A microelectronics laboratory bonds wires to test chips on whole glass wafers and then shears the bonds, pushing with up to 2 N. It needs a heated vacuum chuck for its manual ball bonder: it holds the wafer flat and hot, and lets it go at a control on the chuck.

The wafer is 150 mm across and 0.675 mm thick, with a flat 57.5 mm long. Bonds fall on five 7.5 mm squares, one central, three 65.5 mm out and one 60.3 mm out towards the flat; metal should back the glass there. An existing single-die attachment must fit the middle: four M3 screws and dowels of 4 and 6 mm on a 30 mm circle, round a 3 mm suction port. Other suction must then be closable.

The bonder supplies switched 230 V, a type K input, and suction 50 kPa below atmosphere through 4 mm hose good to 60 °C. The chuck stands loose on a flat metal plate 110 mm across. Its hot face must come off for cleaning without disturbing wiring.

The maker is a small precision machine shop. It cannot pay for moulds or drill deeper than 12 diameters.

| Item | Target |
|---|---|
| Volume; factory cost | 20 a year; €1,500 |
| Working temperature | 150 °C, at most 160 °C |
| Heating, 20 to 150 °C | 15 min |
| Hot face | ±5 °C, flat within 0.05 mm |
| Hold-down | 90 N |
| 10 N down at wafer's rim | sinks under 0.02 mm, no tipping |
| 8 N on the control | no tipping |
| 50 N on hose connection, chuck held | no bend |
| 60 N pull on mains cable, chuck held | no strain on connections |
| Wafer height; anything above it | 95 mm; 3 mm |
| Plan, without hoses and cables | 240 × 210 mm |
| Mass | 3.5 kg |
| Control failure | heating stops below 200 °C until reset from outside |
| Touchable surfaces, hot face aside | metal 65 °C, plastic 80 °C |

**Design reasoning**

**A hot plate on a small, cool foot**

The brief pulls two ways. The wafer needs a wide face at up to 160 °C, while the foot may be only 110 mm across and everything a hand touches must stay cool. The chuck is also loose on its table, so its own weight has to resist the operator's hand.

I stack it on one axis: foot, wiring housing, heater block, platen. The heater could go straight into the platen, which saves a piece. But then mains leads hang from the part that must come off for cleaning. With a separate block, the platen lifts off two dowels and the heater, sensor and wires stay behind.

**Suction that leaves the bond sites solid**

At 50 kPa, 90 N needs 1,800 mm² under suction. That would take about 255 plain holes of 3 mm. Grooves 1 mm wide do it with two feed holes. Seven rings and four radial grooves total about 2,180 mm², so the hold-down is 0.05 N/mm² × 2,180 = 109 N. At a friction of 0.2 that resists 22 N sideways, against the shear tool's 2 N.

The ring at 64 mm radius is broken for 12° at each outer bond site, so those squares lie on solid metal. The last ring follows the wafer's flat and leaves over 2 mm of sealing land all round. A fence 1.5 mm high takes the flat, and an engraved line centres the rest.

One 7 mm bore, 76.5 mm long, runs in from the side. That is 10.9 diameters, inside the shop's limit. It feeds the centre port and two ring ports, which are M3 so that they can be plugged for the single-die attachment.

Left open, the 3 mm centre port would take the metal from the middle of the central bond site. Under whole wafers a stainless pin fills it, and it comes out for the attachment. The port runs on across the bore to a flat seat 11 mm down, milled at one setting with the face, and an M2.5 thread below holds the pin there. Hot, the pin lies 11 × 130 × 0.0000066 = 0.01 mm low. Its driver slot is 0.4 mm wide, which is less than the glass is thick.

**An even face and a quick warm-up**

The platen is aluminium 6061, 156 mm across and 18 mm thick. With some 70 W lost from the disc, the drop from block to rim is roughly 2 K. Stainless steel conducts a tenth as well and would give 15 K or more. The thickness holds the 12 mm spot face of the side port and 11 mm of M4 thread from below.

Platen and block weigh about 1.14 kg and take 1.14 × 900 × 130 = 133 kJ. A 250 W cartridge, less about 40 W of average loss, needs 11 minutes. A 160 W one would need over 18. The cartridge draws 1.1 A, behind a 2 A slow fuse.

**Keeping the heat upstairs**

The block stands on four PEEK tubes, 9.9 mm outside and 16 mm long. Across 115 K they pass 0.4 W together, and the steel screws inside them about 2 W; stainless tubes of that size would pass 28 W. Each sinks 11.5 mm into the block, so the long heat path costs only 3 mm of height.

Four M4 screws run from under the housing through tubes and block into the platen. The hot stack outgrows them by about 0.05 mm, so each carries two opposed disc springs. I estimate 360 N cold and 420 N hot, which puts 420 / 55 = 7.6 MPa on the tube ends.

A bright stainless sheet closes the wiring bay beneath the platen's overhang. It also carries the cover, so the cover touches no part of the hot stack. The cover stands 5.5 mm clear of the platen, which grows 0.25 mm a side. At 4.5 mm it would take about a sixth more heat and reach some 70 °C. Its rim lies 1 mm below the wafer face, which hides the platen's side and still lets the wafer slide off. Behind the fence a crest rises 2 mm above the face, and a hood runs out from it over the side fitting's neck. The hood is slotted from above, so the platen lifts straight out, held by two M3 screws put into the attachment's holes. Eight slots in its floor let glass chips and solvent fall outside the bay.

**A cool end for the hose**

The hose is good to 60 °C and the platen reaches 160 °C. The side fitting therefore has a neck 4 mm across, bored 2 mm and 20 mm long, between plug and coupling. The 2 mm bore runs 27.5 mm in all, 13.8 diameters, so it must be drilled from both ends. In titanium the coupling settles near 45 °C by a simple heat balance. Stainless would give about 67 °C and brass about 130 °C. The cover's hood stops 2 mm short of the coupling and warms it by about 3 K.

Strength agrees. A 50 N hand at the hose end acts 46.5 mm from the neck's root: 2,325 N·mm / 5.9 mm³ = 395 MPa. That is about twice the yield of stainless 304, but hot titanium grade 5 yields near 650 MPa, above even the 530 MPa or so at the neck's 1 mm fillet.

**Weight against the operator's hand**

The vacuum control is a bought toggle valve in a tab under the cover's rim, which keeps the plan small. Shut, it vents the platen and frees the wafer. Its lever is about 90 mm from the axis, so an upward push tries to tip the chuck over the far edge of the foot. At 2.9 kg this takes 28.4 × 49.6 / 140 = about 10 N.

The base is steel for this reason. It weighs about 1.0 kg; in aluminium the chuck would tip at about 8 N, with no margin. A solid steel puck 100 mm across would bring it to 3.9 kg and bury the platen screws. So the base is a 6 mm flange with a 64 mm column, and a spanner reaches the screw heads from the side. The flange keeps the loosened screws captive.

**Mains beside a heater**

The cable is gripped by a gland in a bracket under the housing and enters through a grommet. Earth goes to a screw on the housing and on to the block. The sensor lead leaves by its own gland. A bought hand-reset cut-out on the block opens at 180 °C, and a PEEK plunger through the wall resets it. The fuse is also changed from outside.

**Making twenty**

Platen, base, housing, tubes, plunger, fitting and centre pin are turned; block and bracket are milled; the shield is laser cut. The fence prevents lapping of the wafer face, so the platen is lapped underneath and its face finish milled from there, then nickel plated. The cover is printed in PA12 powder and painted, since no mould can be paid for. Its warning is stencilled on. Its screws grip brass inserts. Valve, heater, thermocouple, cut-out, fuse holder, glands, terminal block, standoffs and fasteners are bought.

**Order of assembly**

1. Screw the fitting and the centre pin into the platen; fit heater, dowels, sensor and cut-out to the block; join cover, shield and valve.
2. Fit the bracket and its gland under the housing, then grommet, fuse holder, sensor gland, standoffs, tubes and terminals.
3. Set in the block, wire it, connect both earths, and fit the plunger and its circlip.
4. Screw the shield to the standoffs and lower the platen.
5. Tighten the platen screws from below, add the base, and fit fuse and hose.

**Check against the brief**

- Volume: met; nothing needs a mould. Cost: not costed; quotes must be totalled against the €1,500 before release. The printed cover, the bought controls and keeping titanium to one small piece serve it.
- Working temperature: to be tested. PEEK is soft at 160 °C, so creep of the tubes' hot ends is the risk.
- Heating: 11 min by calculation, to be tested.
- Evenness and flatness: to be tested hot.
- Hold-down: met, 109 N.
- 10 N at the rim: no tipping, met (254 N·mm against about 1,400). The tubes give about 0.005 mm cold; the whole stack is to be tested hot.
- 8 N on the control: met, but the margin is thin, with tipping at about 10 N.
- 50 N on a hose connection: met at the side fitting, 395 MPa against 650; to be tested at the valve's ports, where it bends the warm nylon tab. Left loose, the chuck tips at about 19 N pressed down on the side fitting's hose end, and at 28.4 × 49.6 / 173.6 = 8 N lifted there. Hot, that could burn someone, and even a base of 110 mm and 3.5 kg in all would stand only 34.3 × 54.6 / 178.6 = 10 N of lift. So a hot-surface sign is painted on the cover's wall beside the coupling, with the words HANDS OFF WHILE HOT and HOLD CHUCK TO CHANGE HOSE. Release waits for a trial of this by hand, cold.
- 60 N on the cable: met by the bracket, where even a pull across the gland's tip gives 60 × 52.5 / 41 = 77 MPa at the hole, against a yield of 240; the gland's grip is to be tested.
- Heights: met, 83 mm, with the cover's crest and the coupling 2 mm above the face. The bond head must still clear them on that side.
- Plan: met, 214 × 187 mm, on a 100 mm foot. Mass: met, 2.9 kg.
- Control failure: the 180 °C cut-out leaves 20 K for its own tolerance and overshoot together, to be tested.
- Touch: to be tested. A rim 5 mm below the face would bare the platen's edge at up to 160 °C, and without its hood the side fitting's neck would leave the cover at about 160 − 115 × 13 / 20 = 85 °C. The rim hides all but the edge's top millimetre, which stays bare, since the wafer must slide over the rim; whether it counts with the hot face is still to be asked of the buyer. A fingertip 12 mm across sinks 6 − √(6² − 2.75²) = 0.7 mm into the gap round the platen. It sinks 0.8 mm into the hood's 6 mm slot, where the neck lies 7 mm down. I estimate 45 °C for the housing, 48 °C for the hose's coupling and 65 °C for the cover (75 °C at a trip); the cover is to be measured at its rim and hood too, and at its clip, where the hose may not pass 60 °C. On an insulating mat the housing would near 70 °C, so the chuck belongs on the metal plate.
- Cleaning without touching wires: met. Attachment: met but for its plugs, with four M3 threads and 4 and 6 mm dowel holes on a 30 mm circle; the two M3 plugs for the ring ports aren't in the model yet and must be added.
- Metal behind the bond sites: met at the four outer ones, and at the centre by the pin in the attachment's 3 mm port, which must be in place under whole wafers.

design.py (build123d, millimetres) builds the pieces and their assembly, and ends with product, the parts list, where each made piece names the folder of its shop programs. Its other words: bodies: what moves as one, the first standing still; joins: how the copies of a body hold; joints: a tree, each at 0 in the pose drawn; holds_by: the pair that keeps a setting, or hand, or load; loose: taken away before the rest moves; flexible: thin and springy; stops: copies that meet at the end of a range; followers: pushed along until they touch; order: each copy with the way it comes from, and how far; show: about six seconds of the product at work; prop: only held or worked on; carries: the load of its use; yearly: how many are made in a year; spec: the ratings, loads, sizes and flows of such a product; harnesses: wires and cables with their ends, holds and runs, cut to length. Part 1 of 2:

FILE: design.py
"""Heated vacuum platen chuck that holds a 150 mm wafer on a ball wire bonder."""
from math import atan, cos, degrees, radians, sin, sqrt, tan

from build123d import *


EDGE = 0.4  # edge break
CORE = {2.5: 2.05, 3: 2.5, 4: 3.3, 5: 4.2, 6: 5}  # tap drills
TAP_ROOM, REAM_ROOM, REAM_STOCK = 1.5, 1, 0.2  # drilled deeper than tapped or reamed; left for the reamer
CLEAR = {2.5: 2.9, 3: 3.4, 4: 4.5}  # clearance holes

# Wafer: 150 with a 57.5 flat, to SEMI M1
WAFER_D, WAFER_T, WAFER_FLAT = 150, 0.675, 57.5
WAFER_FLAT_X = sqrt(WAFER_D**2 - WAFER_FLAT**2) / 2
WAFER_MARGIN, FILM_T = 5, 0.05  # bare rim round the coated field

# Platen: wafer chuck 150; z = 0 is the wafer face
PLATEN_D, FLAT_X = 156, 74.5
PLATEN_T = 18
FENCE_X, FENCE_L, FENCE_H = 69.3, 66, 1.5  # stop for the wafer's flat
GROOVE_W = 1
GROOVE_ANGLE = 60  # vee section
RING_FIRST, RING_PITCH = 21.5, 8.5
RINGS = [RING_FIRST + i * RING_PITCH for i in range(5)]
BROKEN_R, BROKEN_GAP = RINGS[-1] + RING_PITCH, 12  # degrees left solid under each outer die site
OUTER_R, OUTER_FLAT_X = 71.5, 66.5  # the last ring follows the wafer's flat
SPOKES, SPOKE_START = 4, 45
DIE, DIE_R, DIE_AT_FLAT, MARK_W = 7.5, 65.5, 60.3, 0.4  # engraved squares to set the die sites by
DIE_SITES = [(0, 0), (DIE_AT_FLAT, 0), (0, DIE_R), (-DIE_R, 0), (0, -DIE_R)]
GUIDE_R, GUIDE_GAP = 75.3, 52  # engraved line to centre the wafer by; degrees left out at the fence
FEED_D, RING_FEEDS = 3, [(RINGS[1], 0), (RINGS[3], 0)]  # the rings' feeds are M3, to be plugged for single dies
FILL_D, FILL_SEAT, FILL_SLOT = FEED_D - 0.04, 11, 0.8  # centre pin: fills the middle port under whole wafers
FILL_M, FILL_PITCH, FILL_END, FILL_TAP, FILL_DRILL = 2.5, 0.45, 14.5, 15, 16.5  # its thread; depths below the wafer face
SEAT_R = 15  # four M3 and two H7 dowel holes for a single-die attachment
DOWELS = {4: (0, -SEAT_R), 6: (0, SEAT_R)}
SEAT_TAP, SEAT_DRILL, DOWEL_DEPTH = 7, 9, 8  # depths
PORT_DROP, PORT_MOUTH = 7, 12
PORT_M, PORT_PITCH, PORT_TAP, PORT_SEAT = 8, 1, 18, 2  # side port M8 x 1 under a spot face
SEAL_D, SEAL_W, SEAL_MOUTH = 9, 2.2, 9.5  # bore for the O-ring
PASSAGE_D, PASSAGE_DEPTH = PORT_M - PORT_PITCH, FLAT_X + 2
PLATEN_TAP, PLATEN_DRILL = 11, 13.5
PIN_D, PIN_L, PIN_PROUD, PIN_PITCH = 4, 12, 4, 56  # two dowels set the platen on the heater block
PIN_PRESS, PIN_SLIP = PIN_D - 0.02, PIN_D + 0.04  # reamed in block and platen

# Base
BASE_D, BASE_T, BASE_H = 100, 6, 32
COLUMN_D, COLUMN_FILLET, STEP_D, STEP_H = 64, 3, 54, 3  # the step clears the grommet
BASE_SCREW_R, COUNTERBORE_D, COUNTERBORE_DEPTH = 20, 8, 8

# Housing
HOUSING_D = 137
HOUSING_BORE, HOUSING_FLOOR, HOUSING_FILLET = 131, 6, 1
SINK_D, SUNK_HEAD = 9.2, 8.96  # ISO 10642 M4
GROMMET_AT, GROMMET_HOLE, GROMMET_WEB, GROMMET_LIP, GROMMET_SPOT = (35.5, -3), 10, 1.5, 2, 16
EARTH_AT, EARTH_SPOT = (48, -28), 10  # spot face for the toothed washer
STANDOFF_X, STANDOFF_Y, STANDOFF_H, STANDOFF_AF, STANDOFF_STUD = 38, 46, 20, 5.5, 6
FUSE_ANGLE, LEAD_ANGLE = 150, 205  # fuse holder and sensor gland sit in flat panels of the rear wall
PANEL_HOLES = {FUSE_ANGLE: 12.2, LEAD_ANGLE: 8.2}
PANEL_R, PANEL_T, PANEL_W, PANEL_CORNER, PANEL_Z = 68, 2.4, 18, 5, 14.5
TIE_R, TIE_ANGLES = 58, (60, 120)  # two saddles with cable ties hold the wires
HOUSING_H = HOUSING_FLOOR + STANDOFF_H

# Heater block on four tubular barriers; heights count from the block's underside
BLOCK_W, BLOCK_L, BLOCK_H, BLOCK_GAP = 44, 90, 24, 3
BARRIER_D, BARRIER_L, BARRIER_X, BARRIER_Y = 9.9, 16, 14.5, 37.5
SOCKET_D, SOCKET_DEPTH = 10, 1.5  # locate the barriers' ends in housing and block
RELIEF_D, RELIEF_DEPTH = 12, BARRIER_L - 2 * SOCKET_DEPTH - BLOCK_GAP  # lets a barrier lean as the block grows
HEATER_D, HEATER_L, HEATER_Z = 10, 80, 8  # H7 bore for the cartridge
KNOCK_OUT = 5  # to drive a dead cartridge out
SET_SCREW_Y, SET_SCREW_L = 40, 10  # on the cartridge's unheated end at 0.3 N m
SENSOR_Y, SENSOR_Z, SENSOR_TAP, SENSOR_DRILL = -24, 6, 11.5, 13
CUTOUT_Z, CUTOUT_PITCH, CUTOUT_TAP, CUTOUT_DRILL = 8, 24, 5, 6.5
BOND_Y, BOND_Z, BOND_TAP, BOND_DRILL = -16, 8, 7.2, 9.5  # the block's earth screw

# Two disc springs under each platen screw take up the growth: 360 N at half their travel, 420 N when hot
DISC_D, DISC_BORE, DISC_T, DISC_FREE = 10, 4.2, 0.6, 0.85
DISC_H = (DISC_T + DISC_FREE) / 2

# Heat shield: lid of the mains bay, under the platen's overhang; it keeps the cover's floor as cool as the housing
SHIELD_T, SHIELD_INSET, WINDOW_GAP = 1, 1, 0.8
WINDOW_NOTCH = (4, 12)  # clears the cut-out's flange

# Cover; z = 0 is its underside
COVER_D, COVER_BORE, COVER_H, COVER_FLOOR = 179, 167, 28, 3.5
COVER_FLAT_X, CREST_W, CREST_TOP, CREST_INSET = 80, 72, 31, 1  # follows the platen's flat and hides the fence's back
HOOD_FOOT, HOOD_OUT, HOOD_W = 16, 94.5, 18  # keeps fingers off the side fitting's neck
COVER_OPENING = HOUSING_D + 1
BOSS_R, BOSS_D, BOSS_H, BOSS_TOP = 73, 9, 7, 4  # it hangs from the shield by brass inserts
INSERT_D, INSERT_L, INSERT_HOLE = 4, 4, 5.5
DRAINS, DRAIN_R, DRAIN_W, DRAIN_ARC = 8, 80, 4, 16  # let offcuts and solvent fall through
TAB_T, TAB_OUT, TAB_DROP, TAB_BLEND, TAB_CORNER = 6.5, 97, 24.5, 6, 1
TAB_IN, TAB_HOLE, KEY_W, KEY_H = 72, 12.4, 1.5, 1  # the key stops the valve turning
NOTCH_W = 6
CLIP_AT, CLIP_DROP, CLIP_D, CLIP_HOLE, CLIP_MOUTH, CLIP_L = (68, -31), 3, 7, 3.9, 3.2, 6  # grips the hose

# Cable bracket; x = 0 is its outer face, z = 0 its top
BRACKET_X, BRACKET_W, BRACKET_H, BRACKET_T, BRACKET_CORNER = 64, 22, 30, 5, 1
FOOT_L, FOOT_T, FOOT_SCREW_X, FOOT_PITCH = 17, 9, -12, 12
GLAND_DROP = 20.5
GLAND_HOLE = 12.2

# Strain relief M12 x 1.5 with its locknut
GLAND_M, GLAND_PITCH, GLAND_THREAD = 12, 1.5, 10
GLAND_AF, GLAND_HEX, GLAND_L, GLAND_ROOT, GLAND_TIP = 15, 13.5, 50, 14, 12
LOCKNUT_AF, LOCKNUT_T = 18, 5
CABLE_D = 5.1

# Side fitting: flanged plug, a thin neck that breaks the heat, and coupling; z = 0 lies in the platen's flat
PLUG_AF, PLUG_PROUD, FLANGE_D = 8, 2, 11.5
FLANGE_T, PLUG_END, THREAD_CHAMFER = 1.5, 16.5, 0.6
ORING_CORD, ORING_ROOT = 1.5, 6.7
NECK_D, NECK_END, COUPLING_D, COUPLING_END, COLLAR_D, COLLAR_END = 4, 22, 18, 32, 14, 36.5
NECK_FILLET, NECK_BORE, PLUG_BORE = 1, 2, 3
PUSH_IN_TAP, PUSH_IN_DRILL = 6, 9

# Push-in ports for 4 mm hose: an M5 fitting in the coupling, and the valve's two
PUSH_IN_D, PUSH_IN_L = 7.5, 13
PUSH_IN_M, PUSH_IN_PITCH, PUSH_IN_THREAD, PUSH_IN_KEY = 5, 0.8, 4, 2.5
HOSE_D, HOSE_IN = 4, 11

# Toggle valve; x = 0 is its shoulder on the tab
VALVE_Y, VALVE_DROP = -88.3, 16
VALVE_D, VALVE_BODY, VALVE_CAP_D, VALVE_CAP_END, VALVE_L = 16, 30, 12, 37, 50.5
INLET_X, INLET_DROP = 21.5, 18
BUSH_D, BUSH_PITCH, BUSH_L, VALVE_BORE = 11.906, 0.794, 10, 3  # 15/32-32
KEYWAY_W, KEYWAY_DEPTH = 1.8, 1
NUT_AF, NUT_T = 14.3, 2
PIVOT_X, PIVOT_D, LEVER_ROOT = -9.1, 3.6, 3
LEVER_L, LEVER_TIP, LEVER_TILT = 12.5, 5.8, 24

# Bought parts in the housing
PLAIN_T, TOOTHED_T, SPRING_T, LUG_T = 0.8, 0.5, {3: 1, 4: 1.2}, 0.8  # washers and ring lugs
TERMINAL_AT, POLES, POLE_PITCH, POLE_Z = (44, 19), 2, 11, 5
TERMINAL_L, TERMINAL_W, TERMINAL_H, TERMINAL_WEB = 20, 16, 13, 10
CUTOUT_BODY, CUTOUT_TOP, CUTOUT_TABS, CUTOUT_EAR = 13, 22, 12, 0.9
BUTTON_D, BUTTON_L, BUTTON_TOP, BUTTON_TRAVEL = 3, 8, 18, 1
FUSE_D, FUSE_L, FUSE_TOP = 5.2, 20, 1
HOLDER_M, HOLDER_THREAD, HOLDER_D, HOLDER_L, HOLDER_FLANGE, HOLDER_T = 12, 8, 8.5, 21, 14.5, 2
END_LUG, SIDE_LUG, SIDE_LUG_AT = 26, 5.4, 16
CAP_D, CAP_H, CAP_M, CAP_THREAD = 12, 9, 8, 5
SADDLE_L, SADDLE_W, SADDLE_H, SADDLE_WEB = 12, 7, 6, 1.5
SENSOR_M, SENSOR_THREAD, SENSOR_AF, SENSOR_HEX, LEAD_D = 6, 10, 10, 4, 3.2
LEAD_M, LEAD_PITCH, LEAD_THREAD, LEAD_AF, LEAD_HEX, LEAD_L, LEAD_NUT = 8, 1.25, 6, 11, 10, 13, 2.5  # the sensor's gland

# Reset plunger: carries a finger's push through the wall to the cut-out's button; z = 0 is its inner end
PLUNGER_D, PLUNGER_L, PLUNGER_HOLE, PLUNGER_PLAY = 6, 36, 6.3, 0.6
CUP_D, CUP_DEPTH = 3.5, 4  # rides on the button; its rim stops on the cut-out's body
CIRCLIP_ROOT, CIRCLIP_D, CIRCLIP_T, CIRCLIP_MOUTH, CIRCLIP_GROOVE = 4, 9, 0.7, 3.4, 0.75  # DIN 6799 4
PLUNGER_X = -BLOCK_W / 2 - BUTTON_TOP - PLUNGER_PLAY + CUP_DEPTH
CIRCLIP_AT = sqrt(HOUSING_BORE**2 - CIRCLIP_D**2) / 2 + PLUNGER_X

# Heights above the table
FLOOR_Z = BASE_H + HOUSING_FLOOR
BLOCK_Z = FLOOR_Z + BLOCK_GAP
PLUNGER_Z = BLOCK_Z + CUTOUT_Z
SHIELD_Z = FLOOR_Z + STANDOFF_H
COVER_Z = SHIELD_Z - BOSS_TOP
FACE_Z = BLOCK_Z + BLOCK_H + PLATEN_T
PORT_Z = FACE_Z - PORT_DROP
GLAND_Z = BASE_H - GLAND_DROP
VALVE_Z = COVER_Z - VALVE_DROP

UP = (Align.CENTER, Align.CENTER, Align.MIN)
DOWN = (Align.CENTER, Align.CENTER, Align.MAX)


def points(pattern):
    return [(place.position.X, place.position.Y) for place in pattern]


def polar(radius, angle):
    return radius * cos(radians(angle)), radius * sin(radians(angle))


# Hole patterns
SEAT_SCREWS = points(PolarLocations(SEAT_R, SPOKES, SPOKE_START))
PLATEN_SCREWS = points(GridLocations(2 * BARRIER_X, 2 * BARRIER_Y, 2, 2))
PINS = points(GridLocations(0, PIN_PITCH, 1, 2))
BASE_SCREWS = points(PolarLocations(BASE_SCREW_R, 4, 45))
STANDOFFS = points(GridLocations(2 * STANDOFF_X, 2 * STANDOFF_Y, 2, 2))
BOSSES = points(PolarLocations(BOSS_R, 4, 45))
SADDLES = [polar(TIE_R, angle) for angle in TIE_ANGLES]
FOOT_HOLES = [(FOOT_SCREW_X, side * FOOT_PITCH / 2) for side in (-1, 1)]
BRACKET_SCREWS = [(BRACKET_X + x, y) for x, y in FOOT_HOLES]
CUTOUT_SCREWS = [(CUTOUT_Z, side * CUTOUT_PITCH / 2) for side in (-1, 1)]
BLOCK_LEFT = Pos(X=-BLOCK_W / 2) * Rot(Y=-90)  # its x points up
BOND_SEAT = Pos(BLOCK_W / 2, BOND_Y, BOND_Z) * Rot(Y=90)
PANELS = {angle: Rot(Z=angle) * Pos(PANEL_R, 0, PANEL_Z) * Plane.YZ.location for angle in PANEL_HOLES}


def flatted_disc(radius, flat_x):
    with BuildSketch() as disc:
        Circle(radius)
        split(bisect_by=Plane.YZ.offset(flat_x), keep=Keep.BOTTOM)
    return disc.sketch


def vee_depth(width):
    return width / 2 / tan(radians(GROOVE_ANGLE / 2))


def vee_groove(path, width=GROOVE_W):
    with BuildPart() as groove:
        with BuildSketch(Plane(path @ 0, x_dir=(0, 0, -1), z_dir=path % 0)):
            Polygon((0, -width / 2), (vee_depth(width), 0), (0, width / 2), align=None)
        sweep(path=path, transition=Transition.RIGHT)
    return groove.part


def make_platen():
    outline = flatted_disc(PLATEN_D / 2, FLAT_X)
    rings = [vee_groove(Wire.make_circle(radius)) for radius in RINGS]
    rings.append(vee_groove(flatted_disc(OUTER_R, OUTER_FLAT_X).wire()))
    rings.append(vee_groove(CenterArc((0, 0), GUIDE_R, GUIDE_GAP / 2, 360 - GUIDE_GAP), MARK_W))
    arc = vee_groove(CenterArc((0, 0), BROKEN_R, BROKEN_GAP / 2, 360 / SPOKES - BROKEN_GAP))
    spoke = vee_groove(Line((RING_FIRST, 0), (OUTER_R, 0)))
    mark = vee_groove(Wire.make_rect(DIE, DIE), MARK_W)
    with BuildPart() as platen:
        extrude(outline, -PLATEN_T)
        chamfer(platen.edges().filter_by(GeomType.CIRCLE), EDGE)
        with BuildSketch(Plane.XY.offset(-EDGE)):  # fence
            with Locations((FENCE_X, 0)):
                Rectangle(PLATEN_D / 2 - FENCE_X, FENCE_L, align=(Align.MIN, Align.CENTER))
            add(outline, mode=Mode.INTERSECT)
        extrude(amount=EDGE + FENCE_H)
        chamfer(platen.edges().group_by(Axis.Z)[-1].sort_by(Axis.X)[-3:], EDGE)
        add(rings, mode=Mode.SUBTRACT)
        with PolarLocations(0, SPOKES):
            add(arc, mode=Mode.SUBTRACT)
        for side in -1, 1:  # round ends of the broken ring
            with PolarLocations(BROKEN_R, SPOKES, side * BROKEN_GAP / 2):
                Cone(0, GROOVE_W / 2, vee_depth(GROOVE_W), align=DOWN, mode=Mode.SUBTRACT)
        with PolarLocations(0, SPOKES, SPOKE_START):
            add(spoke, mode=Mode.SUBTRACT)
        with Locations(DIE_SITES):
            add(mark, mode=Mode.SUBTRACT)
        with Locations(Pos(FLAT_X, 0, -PORT_DROP) * Rot(Y=90)):  # side port and radial passage
            CounterBoreHole(PORT_M / 2, PORT_MOUTH / 2, PORT_SEAT, PORT_TAP)
            with Locations((0, 0, -PORT_SEAT)):
                CounterSinkHole(SEAL_D / 2, SEAL_MOUTH / 2, SEAL_W, 60)
            Hole(PASSAGE_D / 2, PASSAGE_DEPTH)
        with Locations((0, 0), *RING_FEEDS):
            Hole(FEED_D / 2, PORT_DROP)
        for d, depth in (FEED_D, FILL_SEAT), (FILL_M, FILL_TAP), (CORE[FILL_M], FILL_DRILL):  # the centre pin's seat and thread
            Hole(d / 2, depth)
        with Locations(SEAT_SCREWS):
            Hole(3 / 2, SEAT_TAP)
            Hole(CORE[3] / 2, SEAT_DRILL)
        for d, place in DOWELS.items():
            with Locations(place):
                Hole(d / 2, DOWEL_DEPTH)
                Hole((d - REAM_STOCK) / 2, DOWEL_DEPTH + REAM_ROOM)
        with Locations(Pos(Z=-PLATEN_T) * Rot(X=180)):
            with Locations(PLATEN_SCREWS):
                Hole(4 / 2, PLATEN_TAP)
                Hole(CORE[4] / 2, PLATEN_DRILL)
            with Locations(PINS):
                Hole(PIN_SLIP / 2, PIN_L / 2)
                Hole((PIN_D - REAM_STOCK) / 2, PIN_L / 2 + REAM_ROOM)
    return platen.part


def make_centre_pin():
    with BuildPart() as pin:
        Cylinder(FILL_D / 2, FILL_SEAT, align=DOWN)
        Cylinder(FILL_M / 2, FILL_END, align=DOWN)
        chamfer(pin.edges().sort_by(Axis.Z)[0], 0.12 * FILL_M)
        Box(FEED_D, MARK_W, FILL_SLOT, align=DOWN, mode=Mode.SUBTRACT)  # driver slot
    return pin.part


def make_base():
    with BuildPart() as base:
        for d, height in (BASE_D, BASE_T), (COLUMN_D, BASE_H - STEP_H), (STEP_D, BASE_H):
            Cylinder(d / 2, height, align=UP)
            chamfer(base.edges().sort_by(Axis.Z)[-1], EDGE)
        chamfer(base.edges().sort_by(Axis.Z)[0], EDGE)
        fillet(base.faces().filter_by(Plane.XY).sort_by(Axis.Z)[1].inner_wires()[0].edges(), COLUMN_FILLET)
        with Locations(Rot(X=180)), Locations(BASE_SCREWS):
            CounterBoreHole(CLEAR[4] / 2, COUNTERBORE_D / 2, COUNTERBORE_DEPTH)
    return base.part


def make_housing():
    with BuildPart() as housing:
        Cylinder(HOUSING_D / 2, HOUSING_H, align=UP)
        chamfer(housing.edges().filter_by(GeomType.CIRCLE), EDGE)
        with Locations((0, 0, HOUSING_FLOOR)):
            Cylinder(HOUSING_BORE / 2, HOUSING_H, align=UP, mode=Mode.SUBTRACT)
            fillet(housing.edges(Select.LAST).sort_by(Axis.Z)[0], HOUSING_FILLET)
            with Locations(BRACKET_SCREWS):
                CounterSinkHole(CLEAR[4] / 2, SINK_D / 2, counter_sink_angle=90)
            with Locations(PLATEN_SCREWS):
                CounterBoreHole(CLEAR[4] / 2, SOCKET_D / 2, SOCKET_DEPTH)
            with Locations(GROMMET_AT):
                CounterBoreHole(GROMMET_HOLE / 2, GROMMET_SPOT / 2, HOUSING_FLOOR - GROMMET_WEB)
            with Locations(EARTH_AT):
                CounterBoreHole(4 / 2, EARTH_SPOT / 2, TOOTHED_T)
            for m, places in (4, BASE_SCREWS), (3, STANDOFFS + SADDLES), (2.5, [TERMINAL_AT]):
                with Locations(places):
                    Hole(m / 2)
        with BuildSketch(Plane.XY.offset(HOUSING_FLOOR)):  # both faces of the two panels
            with Locations([Rot(Z=angle) * Pos(X=PANEL_R - PANEL_T / 2) for angle in PANELS]):
                with GridLocations(PANEL_T + 2 * PANEL_CORNER, 0, 2, 1):
                    SlotCenterToCenter(PANEL_W, 2 * PANEL_CORNER, rotation=90)
        extrude(amount=STANDOFF_H, mode=Mode.SUBTRACT)
        for angle, d in PANEL_HOLES.items():
            with Locations(PANELS[angle]):
                Hole(d / 2, 2 * PANEL_T)
        with Locations(Pos(-HOUSING_D / 2, 0, PLUNGER_Z - BASE_H) * Rot(Y=-90)):
            Hole(PLUNGER_HOLE / 2, 2 * PANEL_T)
    return housing.part


def make_heater_block():
    with BuildPart() as block:
        Box(BLOCK_W, BLOCK_L, BLOCK_H, align=UP)
        with Locations(Rot(X=180)), Locations(PLATEN_SCREWS):
            CounterBoreHole(CLEAR[4] / 2, SOCKET_D / 2, RELIEF_DEPTH + SOCKET_DEPTH)
            Hole(RELIEF_D / 2, RELIEF_DEPTH)
        with Locations((0, 0, BLOCK_H)):
            with Locations(PINS):
                Hole(PIN_PRESS / 2, PIN_L - PIN_PROUD)
                Hole((PIN_D - REAM_STOCK) / 2, PIN_L - PIN_PROUD + REAM_ROOM)
            with Locations((0, SET_SCREW_Y)):
                Hole(4 / 2, BLOCK_H - HEATER_Z)
        with Locations(Pos(0, BLOCK_L / 2, HEATER_Z) * Rot(X=-90)):
            Hole(HEATER_D / 2, HEATER_L)
            with Locations((0, 0, -HEATER_L - REAM_ROOM)):
                CounterSinkHole(KNOCK_OUT / 2, (HEATER_D - REAM_STOCK) / 2, counter_sink_angle=140)
        with Locations(BLOCK_LEFT):
            with Locations(CUTOUT_SCREWS):
                Hole(3 / 2, CUTOUT_TAP)
                Hole(CORE[3] / 2, CUTOUT_DRILL)
            with Locations((SENSOR_Z, SENSOR_Y)):
                Hole(SENSOR_M / 2, SENSOR_TAP)
                Hole(CORE[SENSOR_M] / 2, SENSOR_DRILL)
        with Locations(BOND_SEAT):
            Hole(4 / 2, BOND_TAP)
            Hole(CORE[4] / 2, BOND_DRILL)
    return block.part


def make_heat_barrier():
    with BuildPart() as barrier:
        Cylinder(BARRIER_D / 2, BARRIER_L, align=UP)
        chamfer(barrier.edges().filter_by(GeomType.CIRCLE), EDGE / 2)
        Hole(CLEAR[4] / 2)
    return barrier.part


def make_heat_shield():
    outline = flatted_disc(PLATEN_D / 2 - SHIELD_INSET, FLAT_X - SHIELD_INSET)
    with BuildPart() as shield:
        with BuildSketch():
            add(outline)
            RectangleRounded(BLOCK_W + 2 * WINDOW_GAP, BLOCK_L + 2 * WINDOW_GAP, WINDOW_GAP, mode=Mode.SUBTRACT)
            with Locations((-BLOCK_W / 2, 0)):
                RectangleRounded(*WINDOW_NOTCH, WINDOW_GAP, mode=Mode.SUBTRACT)
        extrude(amount=SHIELD_T)
        with Locations(STANDOFFS + BOSSES):
            Hole(CLEAR[3] / 2)
    return shield.part


def make_reset_plunger():
    with BuildPart() as plunger:
        Cylinder(PLUNGER_D / 2, PLUNGER_L, align=UP)
        chamfer(plunger.edges().filter_by(GeomType.CIRCLE), EDGE)
        with BuildSketch(Plane.XY.offset(CIRCLIP_AT)):
            Circle(PLUNGER_D / 2)
            Circle(CIRCLIP_ROOT / 2, mode=Mode.SUBTRACT)
        extrude(amount=-CIRCLIP_GROOVE, mode=Mode.SUBTRACT)
        with Locations(Rot(X=180)):
            Hole(CUP_D / 2, CUP_DEPTH)
    return plunger.part


def make_cover():
    drain = CenterArc((0, 0), DRAIN_R, -DRAIN_ARC / 2, DRAIN_ARC)
    inside = flatted_disc(COVER_BORE / 2, COVER_FLAT_X)
    with BuildPart() as cover:
        with BuildSketch() as plan:
            Circle(COVER_D / 2)
            Rectangle(TAB_T, TAB_OUT, align=(Align.CENTER, Align.MAX))
            fillet(plan.vertices().group_by(Axis.Y)[1], TAB_BLEND)
        extrude(amount=COVER_H)
        with Locations((0, -(TAB_IN + TAB_OUT) / 2)):  # the valve's tab
            Box(TAB_T, TAB_OUT - TAB_IN, TAB_DROP, align=DOWN)
        fillet(cover.edges().filter_by(Axis.Z).group_by(Axis.Y)[0], TAB_CORNER)
        with BuildSketch(Plane.XY.offset(HOOD_FOOT)):  # crest behind the fence, hood over the side fitting's neck
            Circle(COVER_D / 2 - CREST_INSET)
            Rectangle(COVER_D, CREST_W, align=(Align.MIN, Align.CENTER), mode=Mode.INTERSECT)
            Rectangle(HOOD_OUT, HOOD_W, align=(Align.MIN, Align.CENTER))
        extrude(amount=CREST_TOP - HOOD_FOOT)
        with BuildSketch(Plane.XY.offset(COVER_FLOOR)):
            add(inside)
        extrude(amount=COVER_H, mode=Mode.SUBTRACT)
        with Locations((0, 0, BOSS_TOP)), Locations(BOSSES):
            Cylinder(BOSS_D / 2, BOSS_H, align=DOWN)
            Hole(INSERT_D / 2, INSERT_HOLE)
        Hole(COVER_OPENING / 2)
        with BuildSketch(), PolarLocations(0, DRAINS, 180 / DRAINS):
            SlotArc(drain, DRAIN_W)
        extrude(amount=COVER_FLOOR, mode=Mode.SUBTRACT)
        with BuildSketch(Plane.YZ), Locations((VALVE_Y, -VALVE_DROP)):  # keyed hole for the valve
            Circle(TAB_HOLE / 2)
            with Locations((TAB_HOLE / 2, 0)):
                Rectangle(2 * KEY_H, KEY_W, mode=Mode.SUBTRACT)
        extrude(amount=TAB_T, both=True, mode=Mode.SUBTRACT)
        with BuildSketch(Plane.YZ):  # notch under the side fitting
            with Locations((0, PORT_Z - COVER_Z)):
                Circle(NOTCH_W / 2)
                Rectangle(NOTCH_W, COVER_H, align=(Align.CENTER, Align.MIN))
        extrude(amount=COVER_D, mode=Mode.SUBTRACT)
        with BuildSketch(Plane.XZ.offset(-CLIP_AT[1])), Locations((CLIP_AT[0], -CLIP_DROP)):  # hose clip
            Circle(CLIP_D / 2)
            Rectangle(CLIP_D, CLIP_DROP, align=(Align.CENTER, Align.MIN))
            Circle(CLIP_HOLE / 2, mode=Mode.SUBTRACT)
            Rectangle(CLIP_MOUTH, CLIP_D, align=(Align.CENTER, Align.MAX), mode=Mode.SUBTRACT)
        extrude(amount=CLIP_L / 2, both=True)
    return cover.part


def make_cable_bracket():
    with BuildPart() as bracket:
        for length, height in (BRACKET_T, BRACKET_H), (FOOT_L, FOOT_T):
            with BuildSketch():
                RectangleRounded(length, BRACKET_W, BRACKET_CORNER, align=(Align.MAX, Align.CENTER))
            extrude(amount=-height)
        with Locations(FOOT_HOLES):
            Hole(4 / 2)
        with Locations(Pos(Z=-GLAND_DROP) * Rot(Y=90)):
            Hole(GLAND_HOLE / 2)
    return bracket.part


def make_side_fitting():
    with BuildPart() as fitting:
        with Locations((0, 0, -PLUG_END)):
            Cylinder(PORT_M / 2, PLUG_END - PORT_SEAT - SEAL_W, align=UP)
            chamfer(fitting.edges().sort_by(Axis.Z)[0], THREAD_CHAMFER)
            Cylinder(ORING_ROOT / 2, PLUG_END, align=UP)
        with Locations((0, 0, -PORT_SEAT)):
            Cylinder(FLANGE_D / 2, FLANGE_T, align=UP)
        with BuildSketch(Plane.XY.offset(-PORT_SEAT)):
            RegularPolygon(PLUG_AF / 2, 6, major_radius=False)
        extrude(amount=PORT_SEAT + PLUG_PROUD)
        Cylinder(NECK_D / 2, NECK_END, align=UP)
        with Locations((0, 0, NECK_END)):
            for d, end in (COUPLING_D, COUPLING_END), (COLLAR_D, COLLAR_END):
                Cylinder(d / 2, end - NECK_END, align=UP)
        rims = fitting.edges().filter_by(GeomType.CIRCLE).sort_by(Axis.Z)
        chamfer([rims[-1], *rims.group_by(SortBy.RADIUS)[-1]], EDGE)
        fillet(fitting.edges().filter_by(GeomType.CIRCLE).group_by(SortBy.RADIUS)[0], NECK_FILLET)
        with Locations(Pos(Z=-PLUG_END) * Rot(X=180)):
            CounterBoreHole(NECK_BORE / 2, PLUG_BORE / 2, PLUG_END)
        with Locations((0, 0, COLLAR_END)):
            Hole(PUSH_IN_M / 2, PUSH_IN_TAP)
            Hole(CORE[PUSH_IN_M] / 2, PUSH_IN_DRILL)
    return fitting.part


def make_push_in():
    with BuildPart() as push_in:
        Cylinder(PUSH_IN_D / 2, PUSH_IN_L, align=UP)
        chamfer(push_in.edges().sort_by(Axis.Z)[-1], EDGE)
        Cylinder(PUSH_IN_M / 2, PUSH_IN_THREAD, align=DOWN)
        with Locations((0, 0, PUSH_IN_L)):
            Hole(HOSE_D / 2, HOSE_IN)
        with BuildSketch():  # the passage is its key socket
            RegularPolygon(PUSH_IN_KEY / 2, 6, major_radius=False)
        extrude(amount=PUSH_IN_THREAD, both=True, mode=Mode.SUBTRACT)
    return push_in.part


def make_wafer():
    with BuildPart() as wafer:
        extrude(flatted_disc(WAFER_D / 2, WAFER_FLAT_X), WAFER_T)
        extrude(flatted_disc(WAFER_D / 2 - WAFER_MARGIN, WAFER_FLAT_X - WAFER_MARGIN), WAFER_T + FILM_T)
    return wafer.part


def make_valve_lever():
    with BuildPart() as lever:
        Sphere(PIVOT_D / 2)
        Cone(LEVER_ROOT / 2, LEVER_TIP / 2, LEVER_L, align=UP)
        with Locations((0, 0, LEVER_L)):
            Sphere(LEVER_TIP / 2, arc_size1=0, align=UP)
    return lever.part


def make_valve_body():
    flank = LEVER_TILT + degrees(atan((LEVER_TIP - LEVER_ROOT) / 2 / LEVER_L))
    with BuildPart() as valve:
        with Locations(Rot(Y=90)):
            for d, end in (VALVE_D, VALVE_BODY), (VALVE_CAP_D, VALVE_CAP_END), (PUSH_IN_D, VALVE_L):
                Cylinder(d / 2, end, align=UP)
                chamfer(valve.edges().sort_by(Axis.X)[-1], EDGE)
            Cylinder(BUSH_D / 2, BUSH_L, align=DOWN)
        with Locations((-BUSH_L / 2, BUSH_D / 2)):
            Box(BUSH_L, 2 * KEYWAY_DEPTH, KEYWAY_W, mode=Mode.SUBTRACT)
        with Locations((INLET_X, 0, 0)):
            Cylinder(PUSH_IN_D / 2, INLET_DROP, align=DOWN)
        with Locations(Pos(INLET_X, 0, -INLET_DROP) * Rot(X=180)):
            CounterBoreHole(VALVE_BORE / 2, HOSE_D / 2, HOSE_IN, INLET_DROP)
        with Locations(Pos(X=VALVE_L) * Rot(Y=90)):
            CounterBoreHole(VALVE_BORE / 2, HOSE_D / 2, HOSE_IN, VALVE_L - INLET_X + VALVE_BORE)
        with Locations((PIVOT_X, 0, 0)):
            Sphere(PIVOT_D / 2 + 0.03, mode=Mode.SUBTRACT)
        with BuildSketch(Plane.XY.shift_origin((PIVOT_X, 0, 0))):  # the bush's mouth stops the lever
            with BuildLine():
                root = PolarLine((0, 0), LEVER_ROOT / 2, 90 - LEVER_TILT)
                side = PolarLine(root @ 1, BUSH_L / 2, 180 - flank)
                Polyline(side @ 1, (-BUSH_L, 0), (0, 0))
            make_face()
            split(bisect_by=Plane.XZ, keep=Keep.BOTTOM)
        revolve(axis=Axis.X, mode=Mode.SUBTRACT)
    return valve.part


def make_gland(m, thread_l, flats, hexagon, length, root, tip, cable):
    with BuildPart() as gland:
        with BuildSketch():
            RegularPolygon(flats / 2, 6, major_radius=False, rotation=30)
        extrude(amount=hexagon)
        with Locations((0, 0, hexagon)):
            Cone(root / 2, tip / 2, length - hexagon, align=UP)
        Cylinder(m / 2, thread_l, align=DOWN)
        Hole(cable / 2)
    return gland.part


def make_nut(m, flats, height):
    with BuildPart() as nut:
        with BuildSketch():
            RegularPolygon(flats / 2, 6, major_radius=False)
            Circle(m / 2, mode=Mode.SUBTRACT)
        extrude(amount=height)
    return nut.part


def make_rod(d, length):
    """Cartridge heater, fuse, reset button or dowel."""
    with BuildPart() as rod:
        Cylinder(d / 2, length, align=UP)
        chamfer(rod.edges().filter_by(GeomType.CIRCLE), EDGE)
    return rod.part


def make_thermocouple():
    with BuildPart() as sensor:
        with BuildSketch():
            RegularPolygon(SENSOR_AF / 2, 6, major_radius=False)
        extrude(amount=SENSOR_HEX)
        Cylinder(SENSOR_M / 2, SENSOR_THREAD, align=DOWN)
    return sensor.part


def make_cutout():
    with BuildPart() as cutout:
        with BuildSketch():
            SlotCenterToCenter(CUTOUT_PITCH, 8)
            Circle(19.4 / 2)
            with GridLocations(CUTOUT_PITCH, 0, 2, 1):
                Circle(CLEAR[3] / 2, mode=Mode.SUBTRACT)
        extrude(amount=CUTOUT_EAR)
        Cylinder(16.2 / 2, 4.5, align=UP)  # sensing cap
        Cylinder(15 / 2, CUTOUT_BODY, align=UP)
        with Locations((0, 0, BUTTON_TOP)):
            Hole(BUTTON_D / 2 + 0.05, BUTTON_L + BUTTON_TRAVEL)
        with GridLocations(CUTOUT_TABS, 0, 2, 1):
            Box(0.8, 6.3, CUTOUT_TOP, align=UP)  # 6.3 tabs
    return cutout.part


def make_fuse_cap():
    with BuildPart() as cap:
        Cylinder(CAP_D / 2, CAP_H, align=UP)
        Cylinder(CAP_M / 2, CAP_THREAD, align=DOWN)
        with Locations((0, 0, FUSE_TOP - HOLDER_T)):
            Cylinder(FUSE_D / 2, FUSE_L, align=DOWN, mode=Mode.SUBTRACT)
        with Locations((0, 0, CAP_H)):
            Box(CAP_D, 1.2, 3, mode=Mode.SUBTRACT)  # driver slot
    return cap.part


def make_fuse_holder():
    with BuildPart() as holder:
        Cylinder(HOLDER_FLANGE / 2, HOLDER_T, align=UP)
        Cylinder(HOLDER_M / 2, HOLDER_THREAD, align=DOWN)
        Cylinder(HOLDER_D / 2, HOLDER_L, align=DOWN)
        Box(2.8, 0.5, END_LUG, align=DOWN)
        with Locations((SIDE_LUG / 2, 0, -SIDE_LUG_AT)):
            Box(SIDE_LUG, 0.5, 2.8)
        with Locations((0, 0, HOLDER_T)):
            CounterBoreHole(FUSE_D / 2 + 0.2, CAP_M / 2, CAP_THREAD + 1, HOLDER_T - FUSE_TOP + FUSE_L)
    return holder.part


def make_terminal_block():
    with BuildPart() as block:
        Box(TERMINAL_L, TERMINAL_W, TERMINAL_H, align=UP)
        with Locations((0, 0, TERMINAL_H)):
            CounterBoreHole(CLEAR[2.5] / 2, 2.5, TERMINAL_H - TERMINAL_WEB)
            with GridLocations(POLE_PITCH, 9, POLES, 2):
                Hole(2, 3)  # wells of the clamp screws
        with Locations(Plane.XZ.offset(TERMINAL_W / 2), Plane.XZ.offset(-TERMINAL_W / 2)):
            with Locations((0, POLE_Z)), GridLocations(POLE_PITCH, 0, POLES, 1):
                Hole(1.4, 6)  # wire entries
    return block.part


def make_tie_mount():
    with BuildPart() as mount:
        Box(SADDLE_L, SADDLE_W, SADDLE_H, align=UP)
        with Locations((0, 0, SADDLE_H)):
            CounterBoreHole(CLEAR[3] / 2, 3, SADDLE_H - SADDLE_WEB)
            with Locations((0, 0, -2)):
                Box(SADDLE_L, 3, 1.5, mode=Mode.SUBTRACT)  # slot for the tie
    return mount.part


def make_grommet():
    with BuildPart() as grommet:
        with Locations((0, 0, -1), (0, 0, GROMMET_WEB + 1)):
            Cylinder(GROMMET_HOLE / 2 + GROMMET_LIP, 2)
        fillet(grommet.edges().filter_by(GeomType.CIRCLE), 0.8)
        Cylinder(GROMMET_HOLE / 2, GROMMET_WEB, align=UP)
        Hole(7 / 2)
    return grommet.part


def make_standoff():
    with BuildPart() as standoff:
        with BuildSketch():
            RegularPolygon(STANDOFF_AF / 2, 6, major_radius=False)
        extrude(amount=STANDOFF_H)
        Cylinder(3 / 2, STANDOFF_STUD, align=DOWN)
        with Locations((0, 0, STANDOFF_H)):
            Hole(3 / 2, STANDOFF_STUD)
    return standoff.part


def make_insert():
    with BuildPart() as insert:
        Cylinder(INSERT_D / 2, INSERT_L, align=DOWN)
        Hole(3 / 2)
    return insert.part


def make_oring():  # round here, squeezed 23% in its bore
    with BuildPart() as ring:
        Torus((ORING_ROOT + ORING_CORD) / 2, ORING_CORD / 2)
    return ring.part


def make_disc_spring():
    with BuildPart() as disc:
        with BuildSketch(Plane.XZ):
            Polygon((DISC_D / 2, 0), (DISC_D / 2, DISC_T), (DISC_BORE / 2, DISC_H), (DISC_BORE / 2, DISC_H - DISC_T), align=None)
        revolve(axis=Axis.Z)
    return disc.part


def make_circlip():
    with BuildPart() as circlip:
        Cylinder(CIRCLIP_D / 2, CIRCLIP_T, align=UP)
        Hole(CIRCLIP_ROOT / 2)
        Box(CIRCLIP_D, CIRCLIP_MOUTH, CIRCLIP_T, align=(Align.MIN, Align.CENTER, Align.MIN), mode=Mode.SUBTRACT)
    return circlip.part


def make_washer(bore, d, thickness):  # lock washers lie pressed flat, without their split or teeth
    with BuildPart() as washer:
        Cylinder(d / 2, thickness, align=UP)
        Hole(bore / 2)
    return washer.part


def make_screw(m, length, head="cap"):
    """Socket screw with a cap head (ISO 4762), a sunk one (ISO 10642 M4), a button (ISO 7380 M3) or none (ISO 4026)."""
    with BuildPart() as screw:
        Cylinder(m / 2, length, align=DOWN)
        chamfer(screw.edges().sort_by(Axis.Z)[0], 0.12 * m)
        top, key = 0, m / 2
        if head == "cap":
            top, (head_d, key) = m, {2.5: (4.5, 2), 3: (5.5, 2.5), 4: (7, 3)}[m]
            Cylinder(head_d / 2, m, align=UP)
        if head == "sunk":
            key = 2.5
            Cone(m / 2, SUNK_HEAD / 2, (SUNK_HEAD - m) / 2, align=DOWN)
        if head == "button":
            top, key = 1.65, 2
            Cylinder(5.7 / 2, top, align=UP)
            fillet(screw.edges().sort_by(Axis.Z)[-1], 1.4)
        with BuildSketch(Plane.XY.offset(top)):
            RegularPolygon(key / 2, 6, major_radius=False)
        extrude(amount=-m / 2, mode=Mode.SUBTRACT)
    return screw.part


def make_hexagon_screw(m, length, flats, height):
    with BuildPart() as screw:
        with BuildSketch():
            RegularPolygon(flats / 2, 6, major_radius=False)
        extrude(amount=height)
        Cylinder(m / 2, length, align=DOWN)
        chamfer(screw.edges().sort_by(Axis.Z)[0], 0.12 * m)
    return screw.part


def copies(name, last, first=1):
    return [f"{name}-{n}" for n in range(first, last + 1)]


def thread(male, d, pitch, start, end):
    return {"male": male, "d": d, "pitch": pitch, "from": start, "to": end}

if __name__ == "__main__":
    barrier, standoff, disc = make_heat_barrier(), make_standoff(), make_disc_spring()
    strain_relief = make_gland(GLAND_M, GLAND_THREAD, GLAND_AF, GLAND_HEX, GLAND_L, GLAND_ROOT, GLAND_TIP, CABLE_D)
    sensor_gland = make_gland(LEAD_M, LEAD_THREAD, LEAD_AF, LEAD_HEX, LEAD_L, LEAD_AF - EDGE, LEAD_M, LEAD_D)
    port = Pos(FLAT_X, 0, PORT_Z) * Rot(Y=90)
    valve = Pos(TAB_T / 2, VALVE_Y, VALVE_Z)
    valve_seat = valve * Plane.YZ.offset(-TAB_T).location * Rot(X=180)
    gland = Pos(BRACKET_X, 0, GLAND_Z) * Rot(Y=90)
    fuse_panel, lead_panel = (Pos(Z=BASE_H) * PANELS[angle] for angle in (FUSE_ANGLE, LEAD_ANGLE))
    block_left = Pos(Z=BLOCK_Z) * BLOCK_LEFT
    plunger = Pos(PLUNGER_X, 0, PLUNGER_Z) * Rot(0, -90, 180)
    platen_seats = [Pos(x, y, BASE_H) * Rot(X=180) for x, y in PLATEN_SCREWS]
    earth_seats = [Pos(*EARTH_AT, FLOOR_Z), Pos(TOOTHED_T, 0, BLOCK_Z) * BOND_SEAT]
    shield_seats = [Pos(x, y, SHIELD_Z + SHIELD_T) for x, y in BOSSES + STANDOFFS]
    sunk_seats = [Pos(x, y, FLOOR_Z - (SINK_D - SUNK_HEAD) / 2) for x, y in BRACKET_SCREWS]
    set_screw_z = BLOCK_Z + HEATER_Z + HEATER_D / 2 + SET_SCREW_L

    assembly = Compound(children=[
        Pos() * make_base(),  # Base-1
        *[Pos(x, y, COUNTERBORE_DEPTH) * Rot(X=180) * make_screw(4, 30) for x, y in BASE_SCREWS],  # Base screw
        Pos(Z=BASE_H) * make_housing(),  # Housing-1
        Pos(BRACKET_X, 0, BASE_H) * make_cable_bracket(),  # Cable bracket-1
        *[seat * make_screw(4, 14, "sunk") for seat in sunk_seats],  # Housing screw
        gland * strain_relief,  # Strain relief-1
        gland * Pos(Z=-BRACKET_T - LOCKNUT_T) * make_nut(GLAND_M, LOCKNUT_AF, LOCKNUT_T),  # Locknut-1
        Pos(*GROMMET_AT, BASE_H) * make_grommet(),  # Grommet-1
        *[Pos(x, y, FLOOR_Z) * standoff for x, y in STANDOFFS],  # Standoff
        Pos(*TERMINAL_AT, FLOOR_Z) * make_terminal_block(),  # Terminal block-1
        Pos(*TERMINAL_AT, FLOOR_Z + TERMINAL_WEB) * make_screw(2.5, 16),  # Terminal block screw-1
        *[Rot(Z=angle) * Pos(TIE_R, 0, FLOOR_Z) * make_tie_mount() for angle in TIE_ANGLES],  # Tie mount
        *[Pos(x, y, FLOOR_Z + SADDLE_WEB) * make_screw(3, 6, "button") for x, y in SADDLES],  # Tie mount screw
        fuse_panel * make_fuse_holder(),  # Fuse holder-1
        fuse_panel * Pos(Z=-PANEL_T - NUT_T) * make_nut(HOLDER_M, 14, NUT_T),  # Holder nut-1
        fuse_panel * Pos(Z=FUSE_TOP - FUSE_L) * make_rod(FUSE_D, FUSE_L),  # Fuse-1
        fuse_panel * Pos(Z=HOLDER_T) * make_fuse_cap(),  # Fuse cap-1
        lead_panel * sensor_gland,  # Sensor gland-1
        lead_panel * Pos(Z=-PANEL_T - LEAD_NUT) * make_nut(LEAD_M, LEAD_AF, LEAD_NUT),  # Gland nut-1
        *[Pos(x, y, FLOOR_Z - SOCKET_DEPTH) * barrier for x, y in PLATEN_SCREWS],  # Heat barrier
        Pos(Z=BLOCK_Z) * make_heater_block(),  # Heater block-1
        *[Pos(x, y, BLOCK_Z + BLOCK_H + PIN_PROUD - PIN_L) * make_rod(PIN_D, PIN_L) for x, y in PINS],  # Dowel
        Pos(0, BLOCK_L / 2, BLOCK_Z + HEATER_Z) * Rot(X=90) * make_rod(HEATER_D - 0.04, HEATER_L),  # Cartridge heater-1
        Pos(0, SET_SCREW_Y, set_screw_z) * make_screw(4, SET_SCREW_L, None),  # Set screw-1
        block_left * Pos(SENSOR_Z, SENSOR_Y) * make_thermocouple(),  # Thermocouple-1
        block_left * Pos(X=CUTOUT_Z) * Rot(Z=90) * make_cutout(),  # Thermal cut-out-1
        block_left * Pos(CUTOUT_Z, 0, BUTTON_TOP - BUTTON_L) * make_rod(BUTTON_D, BUTTON_L),  # Reset button-1
        *[block_left * Pos(z, y, CUTOUT_EAR) * make_screw(3, 5) for z, y in CUTOUT_SCREWS],  # Cut-out screw
        plunger * make_reset_plunger(),  # Reset plunger-1
        plunger * Pos(Z=CIRCLIP_AT - CIRCLIP_T) * make_circlip(),  # Circlip-1
        *[seat * Pos(Z=-TOOTHED_T) * make_washer(4.3, 8, TOOTHED_T) for seat in earth_seats],  # Earth toothed washer
        *[seat * Pos(Z=LUG_T) * make_washer(4.1, 7, SPRING_T[4]) for seat in earth_seats],  # Earth spring washer
        *[seat * Pos(Z=LUG_T + SPRING_T[4]) * make_screw(4, 8) for seat in earth_seats],  # Earth screw
        Pos(Z=COVER_Z) * make_cover(),  # Cover-1
        *[Pos(x, y, SHIELD_Z) * make_insert() for x, y in BOSSES],  # Insert
        Pos(Z=SHIELD_Z) * make_heat_shield(),  # Heat shield-1
        *[seat * make_washer(3.1, 5.6, SPRING_T[3]) for seat in shield_seats],  # Cover spring washer
        *[seat * Pos(Z=SPRING_T[3]) * make_screw(3, 6, "button") for seat in shield_seats],  # Cover screw
        valve * make_valve_body(),  # Valve body-1
        valve * Pos(X=PIVOT_X) * Rot(Y=LEVER_TILT - 90) * make_valve_lever(),  # Valve lever-1
        valve_seat * make_washer(12.1, 15.2, TOOTHED_T),  # Panel washer-1
        valve_seat * Pos(Z=TOOTHED_T) * make_nut(BUSH_D, NUT_AF, NUT_T),  # Panel nut-1
        Pos(Z=FACE_Z) * make_platen(),  # Platen-1
        Pos(Z=FACE_Z) * make_centre_pin(),  # Centre pin-1
        *[seat * make_washer(4.3, 9, PLAIN_T) for seat in platen_seats],  # Washer
        *[seat * Pos(Z=PLAIN_T + DISC_H) * Rot(X=turn) * disc for turn in (180, 0) for seat in platen_seats],  # Disc spring
        *[seat * Pos(Z=PLAIN_T + 2 * DISC_H) * make_hexagon_screw(4, 45, 7, 2.8) for seat in platen_seats],  # Platen screw
        port * make_side_fitting(),  # Side fitting-1
        port * Pos(Z=COLLAR_END) * make_push_in(),  # Push-in fitting-1
        port * Pos(Z=-PORT_SEAT - SEAL_W / 2) * make_oring(),  # O-ring-1
        Pos(Z=FACE_Z) * make_wafer(),  # Wafer-1
    ])

ORIGIN, ABOVE, BELOW = [0, 0, 0], [0, 0, 1], [0, 0, -1]
RIGHT, LEFT, BACK, FRONT = [1, 0, 0], [-1, 0, 0], [0, 1, 0], [0, -1, 0]
FUSE_OUT, LEAD_OUT = [*polar(1, FUSE_ANGLE), 0], [*polar(1, LEAD_ANGLE), 0]
VALVE = "toggle valve 3/2 for vacuum, detented, 15/32-32 bush with keyway, two 4 mm push-in ports"
CUTOUT = "ceramic bimetal disc thermostat, hand-reset cut-out, 180 C, opens when hot, 10 A"
HOLDER = "shock-safe panel fuse holder for 5 x 20, M12 x 1, screw cap, solder lugs, 250 V 6.3 A"
VENT = -2 * LEVER_TILT  # lever down
RESET = PLUNGER_PLAY + BUTTON_TRAVEL


def on_panel(angle, out, across=0):
    return list((Pos(Z=BASE_H) * PANELS[angle] * Pos(across, 0, out)).position)


def terminals(side):
    return {"on": "Terminal block-1", "by": "ferrule", "out": [0, side, 0], "row": RIGHT, "pitch": POLE_PITCH,
            "at": [TERMINAL_AT[0], TERMINAL_AT[1] + side * TERMINAL_W / 2, FLOOR_Z + POLE_Z]}


def cutout_tab(side):
    return {"on": "Thermal cut-out-1", "by": "spade 6.3", "out": LEFT,
            "at": [-BLOCK_W / 2 - CUTOUT_BODY - 1, side * CUTOUT_TABS / 2, PLUNGER_Z]}


def heater_lead(side):
    return {"on": "Cartridge heater-1", "by": "lead", "at": [2 * side, BLOCK_L / 2, BLOCK_Z + HEATER_Z], "out": BACK}


def tie(n):
    return {"tie": f"Tie mount-{n + 1}", "at": [*SADDLES[n], FLOOR_Z + SADDLE_H + 2], "along": [*polar(1, TIE_ANGLES[n] + 90), 0]}


MAINS, AMPS = "0.75 mm2 PTFE", 1.1
WIRING = {  # the bonder's controller switches the supply; sleeves cover the lugs of fuse holder and cut-out
    "name": "Heater", "after": "Earth toothed washer-2",
    "ends": {"bonder": {"by": "open", "at": [BRACKET_X + GLAND_L, 0, GLAND_Z], "out": LEFT},  # runs on 1 m to its plug
             "jacket": {"by": "strip", "at": [*GROMMET_AT, FLOOR_Z + 13], "along": ABOVE},
             "in": terminals(-1), "out": terminals(1), "cut in": cutout_tab(1), "cut out": cutout_tab(-1),
             "fuse in": {"on": "Fuse holder-1", "by": "solder", "at": on_panel(FUSE_ANGLE, 1 - END_LUG, -1.4), "out": BACK},
             "fuse out": {"on": "Fuse holder-1", "by": "solder", "at": on_panel(FUSE_ANGLE, -SIDE_LUG_AT, SIDE_LUG), "out": LEFT},
             "heater L": heater_lead(-1), "heater N": heater_lead(1),
             "earth": {"on": "Housing-1", "by": "ring M4", "at": [*EARTH_AT, FLOOR_Z], "out": LEFT, "row": ABOVE},
             "bond": {"on": "Heater block-1", "by": "ring M4", "out": FRONT, "row": RIGHT,
                      "at": [BLOCK_W / 2 + TOOTHED_T, BOND_Y, BLOCK_Z + BOND_Z]}},
    "holds": {"gland": {"by": "Strain relief-1", "at": [BRACKET_X + GLAND_HEX / 2, 0, GLAND_Z], "along": LEFT},
              "right tie": tie(0), "left tie": tie(1)},
    "runs": [["bonder", GLAND_L - GLAND_HEX / 2, "gland", 65, [41, -2, 17], "jacket"],
             ["jacket", 32, [39, -5, 55], [44, -4, 48], "in"],
             ["jacket", 68, [37, -8, 55], [48, -12, 50], [46, -20, 43], [32, -21, 41], "earth"], ["earth", 22, [29, -33, 44], "bond"],
             ["out", 26, [42, 38, 45], "right tie", 65, [0, 61, 44], "left tie", 28, [-34, 38, 46], "fuse in"],
             ["right tie", 41, [10, 58, 51], "heater N"], ["heater L", 40, [-10, 58, 51], "left tie"],
             {"via": ["fuse out", 29, [-58, 12, 47], "cut in"], "cover": "sleeve"},
             {"via": ["left tie", 85, [-50, 27, 54], [-60, 4, 55], [-58, -7, 51], "cut out"], "cover": "sleeve"}],
    "cables": [{"kind": "3x0.75 FEP mains cable", "d": CABLE_D, "from": "bonder", "to": "jacket",
                "cores": [["L", "1", "1", "brown", AMPS], ["N", "2", "2", "blue", AMPS], ["PE", "3", "3", "green-yellow", 0]]}],
    "wires": [["L", "jacket.1", "in.2", f"{MAINS} brown", AMPS], ["L", "out.2", "fuse in.1", f"{MAINS} brown", AMPS],
              ["L fused", "fuse out.1", "cut in.1", f"{MAINS} brown", AMPS], ["L cut", "cut out.1", "heater L.1", f"{MAINS} white", AMPS],
              ["N", "jacket.2", "in.1", f"{MAINS} blue", AMPS], ["N", "out.1", "heater N.1", f"{MAINS} white", AMPS],
              ["PE", "jacket.3", "earth.1", f"{MAINS} green-yellow"], ["PE", "earth.1", "bond.1", f"{MAINS} green-yellow"]]}
SENSOR = {  # the thermocouple's own lead, unbroken and screened, leaves by a gland of its own
    "name": "Sensor lead", "after": "@heater",
    "ends": {"sensor": {"on": "Thermocouple-1", "by": "lead", "at": [-BLOCK_W / 2 - SENSOR_HEX, SENSOR_Y, BLOCK_Z + SENSOR_Z], "out": LEFT},
             # its tails go into the controller's type K terminals, 1 m further on
             "controller": {"by": "strip", "at": on_panel(LEAD_ANGLE, LEAD_L + 9), "along": LEAD_OUT}},
    "holds": {"gland": {"by": "Sensor gland-1", "at": on_panel(LEAD_ANGLE, LEAD_HEX / 2), "along": LEAD_OUT}},
    "runs": [["sensor", 42, "gland", 17, "controller"]],
    "cables": [{"kind": "2x0.22 screened PTFE type K thermocouple cable", "d": LEAD_D, "from": "sensor", "to": "controller",
                "cores": [["TC+", "1", "1", "green", 0], ["TC-", "2", "2", "white", 0]]}]}
OUTLET_X, COUPLER_X = TAB_T / 2 + VALVE_L, FLAT_X + COLLAR_END + PUSH_IN_L
HOSE = {  # from the valve's outlet to the platen; the bonder's own hose goes into the inlet
    "name": "Vacuum hose", "after": "Base screw-4",
    "ends": {"valve": {"on": "Valve body-1", "by": "fitting", "at": [OUTLET_X - HOSE_IN, VALVE_Y, VALVE_Z], "out": RIGHT},
             "platen": {"on": "Push-in fitting-1", "by": "fitting", "at": [COUPLER_X - HOSE_IN, 0, PORT_Z], "out": RIGHT}},
    "holds": {"outlet": {"by": "Valve body-1", "at": [OUTLET_X - 2, VALVE_Y, VALVE_Z], "along": RIGHT},
              "clip": {"by": "Cover-1", "at": [*CLIP_AT, COVER_Z - CLIP_DROP], "along": BACK},
              "coupler": {"by": "Push-in fitting-1", "at": [COUPLER_X - 2, 0, PORT_Z], "along": LEFT}},
    "runs": [["valve", HOSE_IN - 2, "outlet", 75, [69, -72, 43], "clip", 152, [85, -11, 50], [124, -6, 40], [144, -2, 57],
              "coupler", HOSE_IN - 2, "platen"]],
    "cables": [{"kind": "clear PU hose 4x2.5", "d": HOSE_D, "from": "valve", "to": "platen"}]}

product = {
    "name": "Wire bonder vacuum platen chuck",
    "yearly": 20,
    "pieces": {
        "Platen": {"folder": "platen", "material": "aluminium 6061-T6", "finish": "nickel",
                   "threads": [thread(False, PORT_M, PORT_PITCH, [FLAT_X - PORT_SEAT - SEAL_W, 0, -PORT_DROP], [FLAT_X - PORT_TAP, 0, -PORT_DROP])]},
        "Centre pin": {"folder": "centre_pin", "material": "stainless steel 303", "finish": "stainless steel 304",
                       "threads": [thread(True, FILL_M, FILL_PITCH, [0, 0, -FILL_SEAT], [0, 0, -FILL_END])]},
        "Base": {"folder": "base", "material": "steel C45", "finish": "nickel"},
        "Housing": {"folder": "housing", "material": "aluminium 6061-T6", "finish": "#161616 anodised aluminium"},
        "Heater block": {"folder": "heater_block", "material": "aluminium 6061-T6", "finish": "aluminium"},
        "Heat barrier": {"folder": "heat_barrier", "material": "PEEK", "finish": "beige plastic"},
        "Heat shield": {"folder": "heat_shield", "material": "stainless steel 304", "finish": "stainless steel 304"},
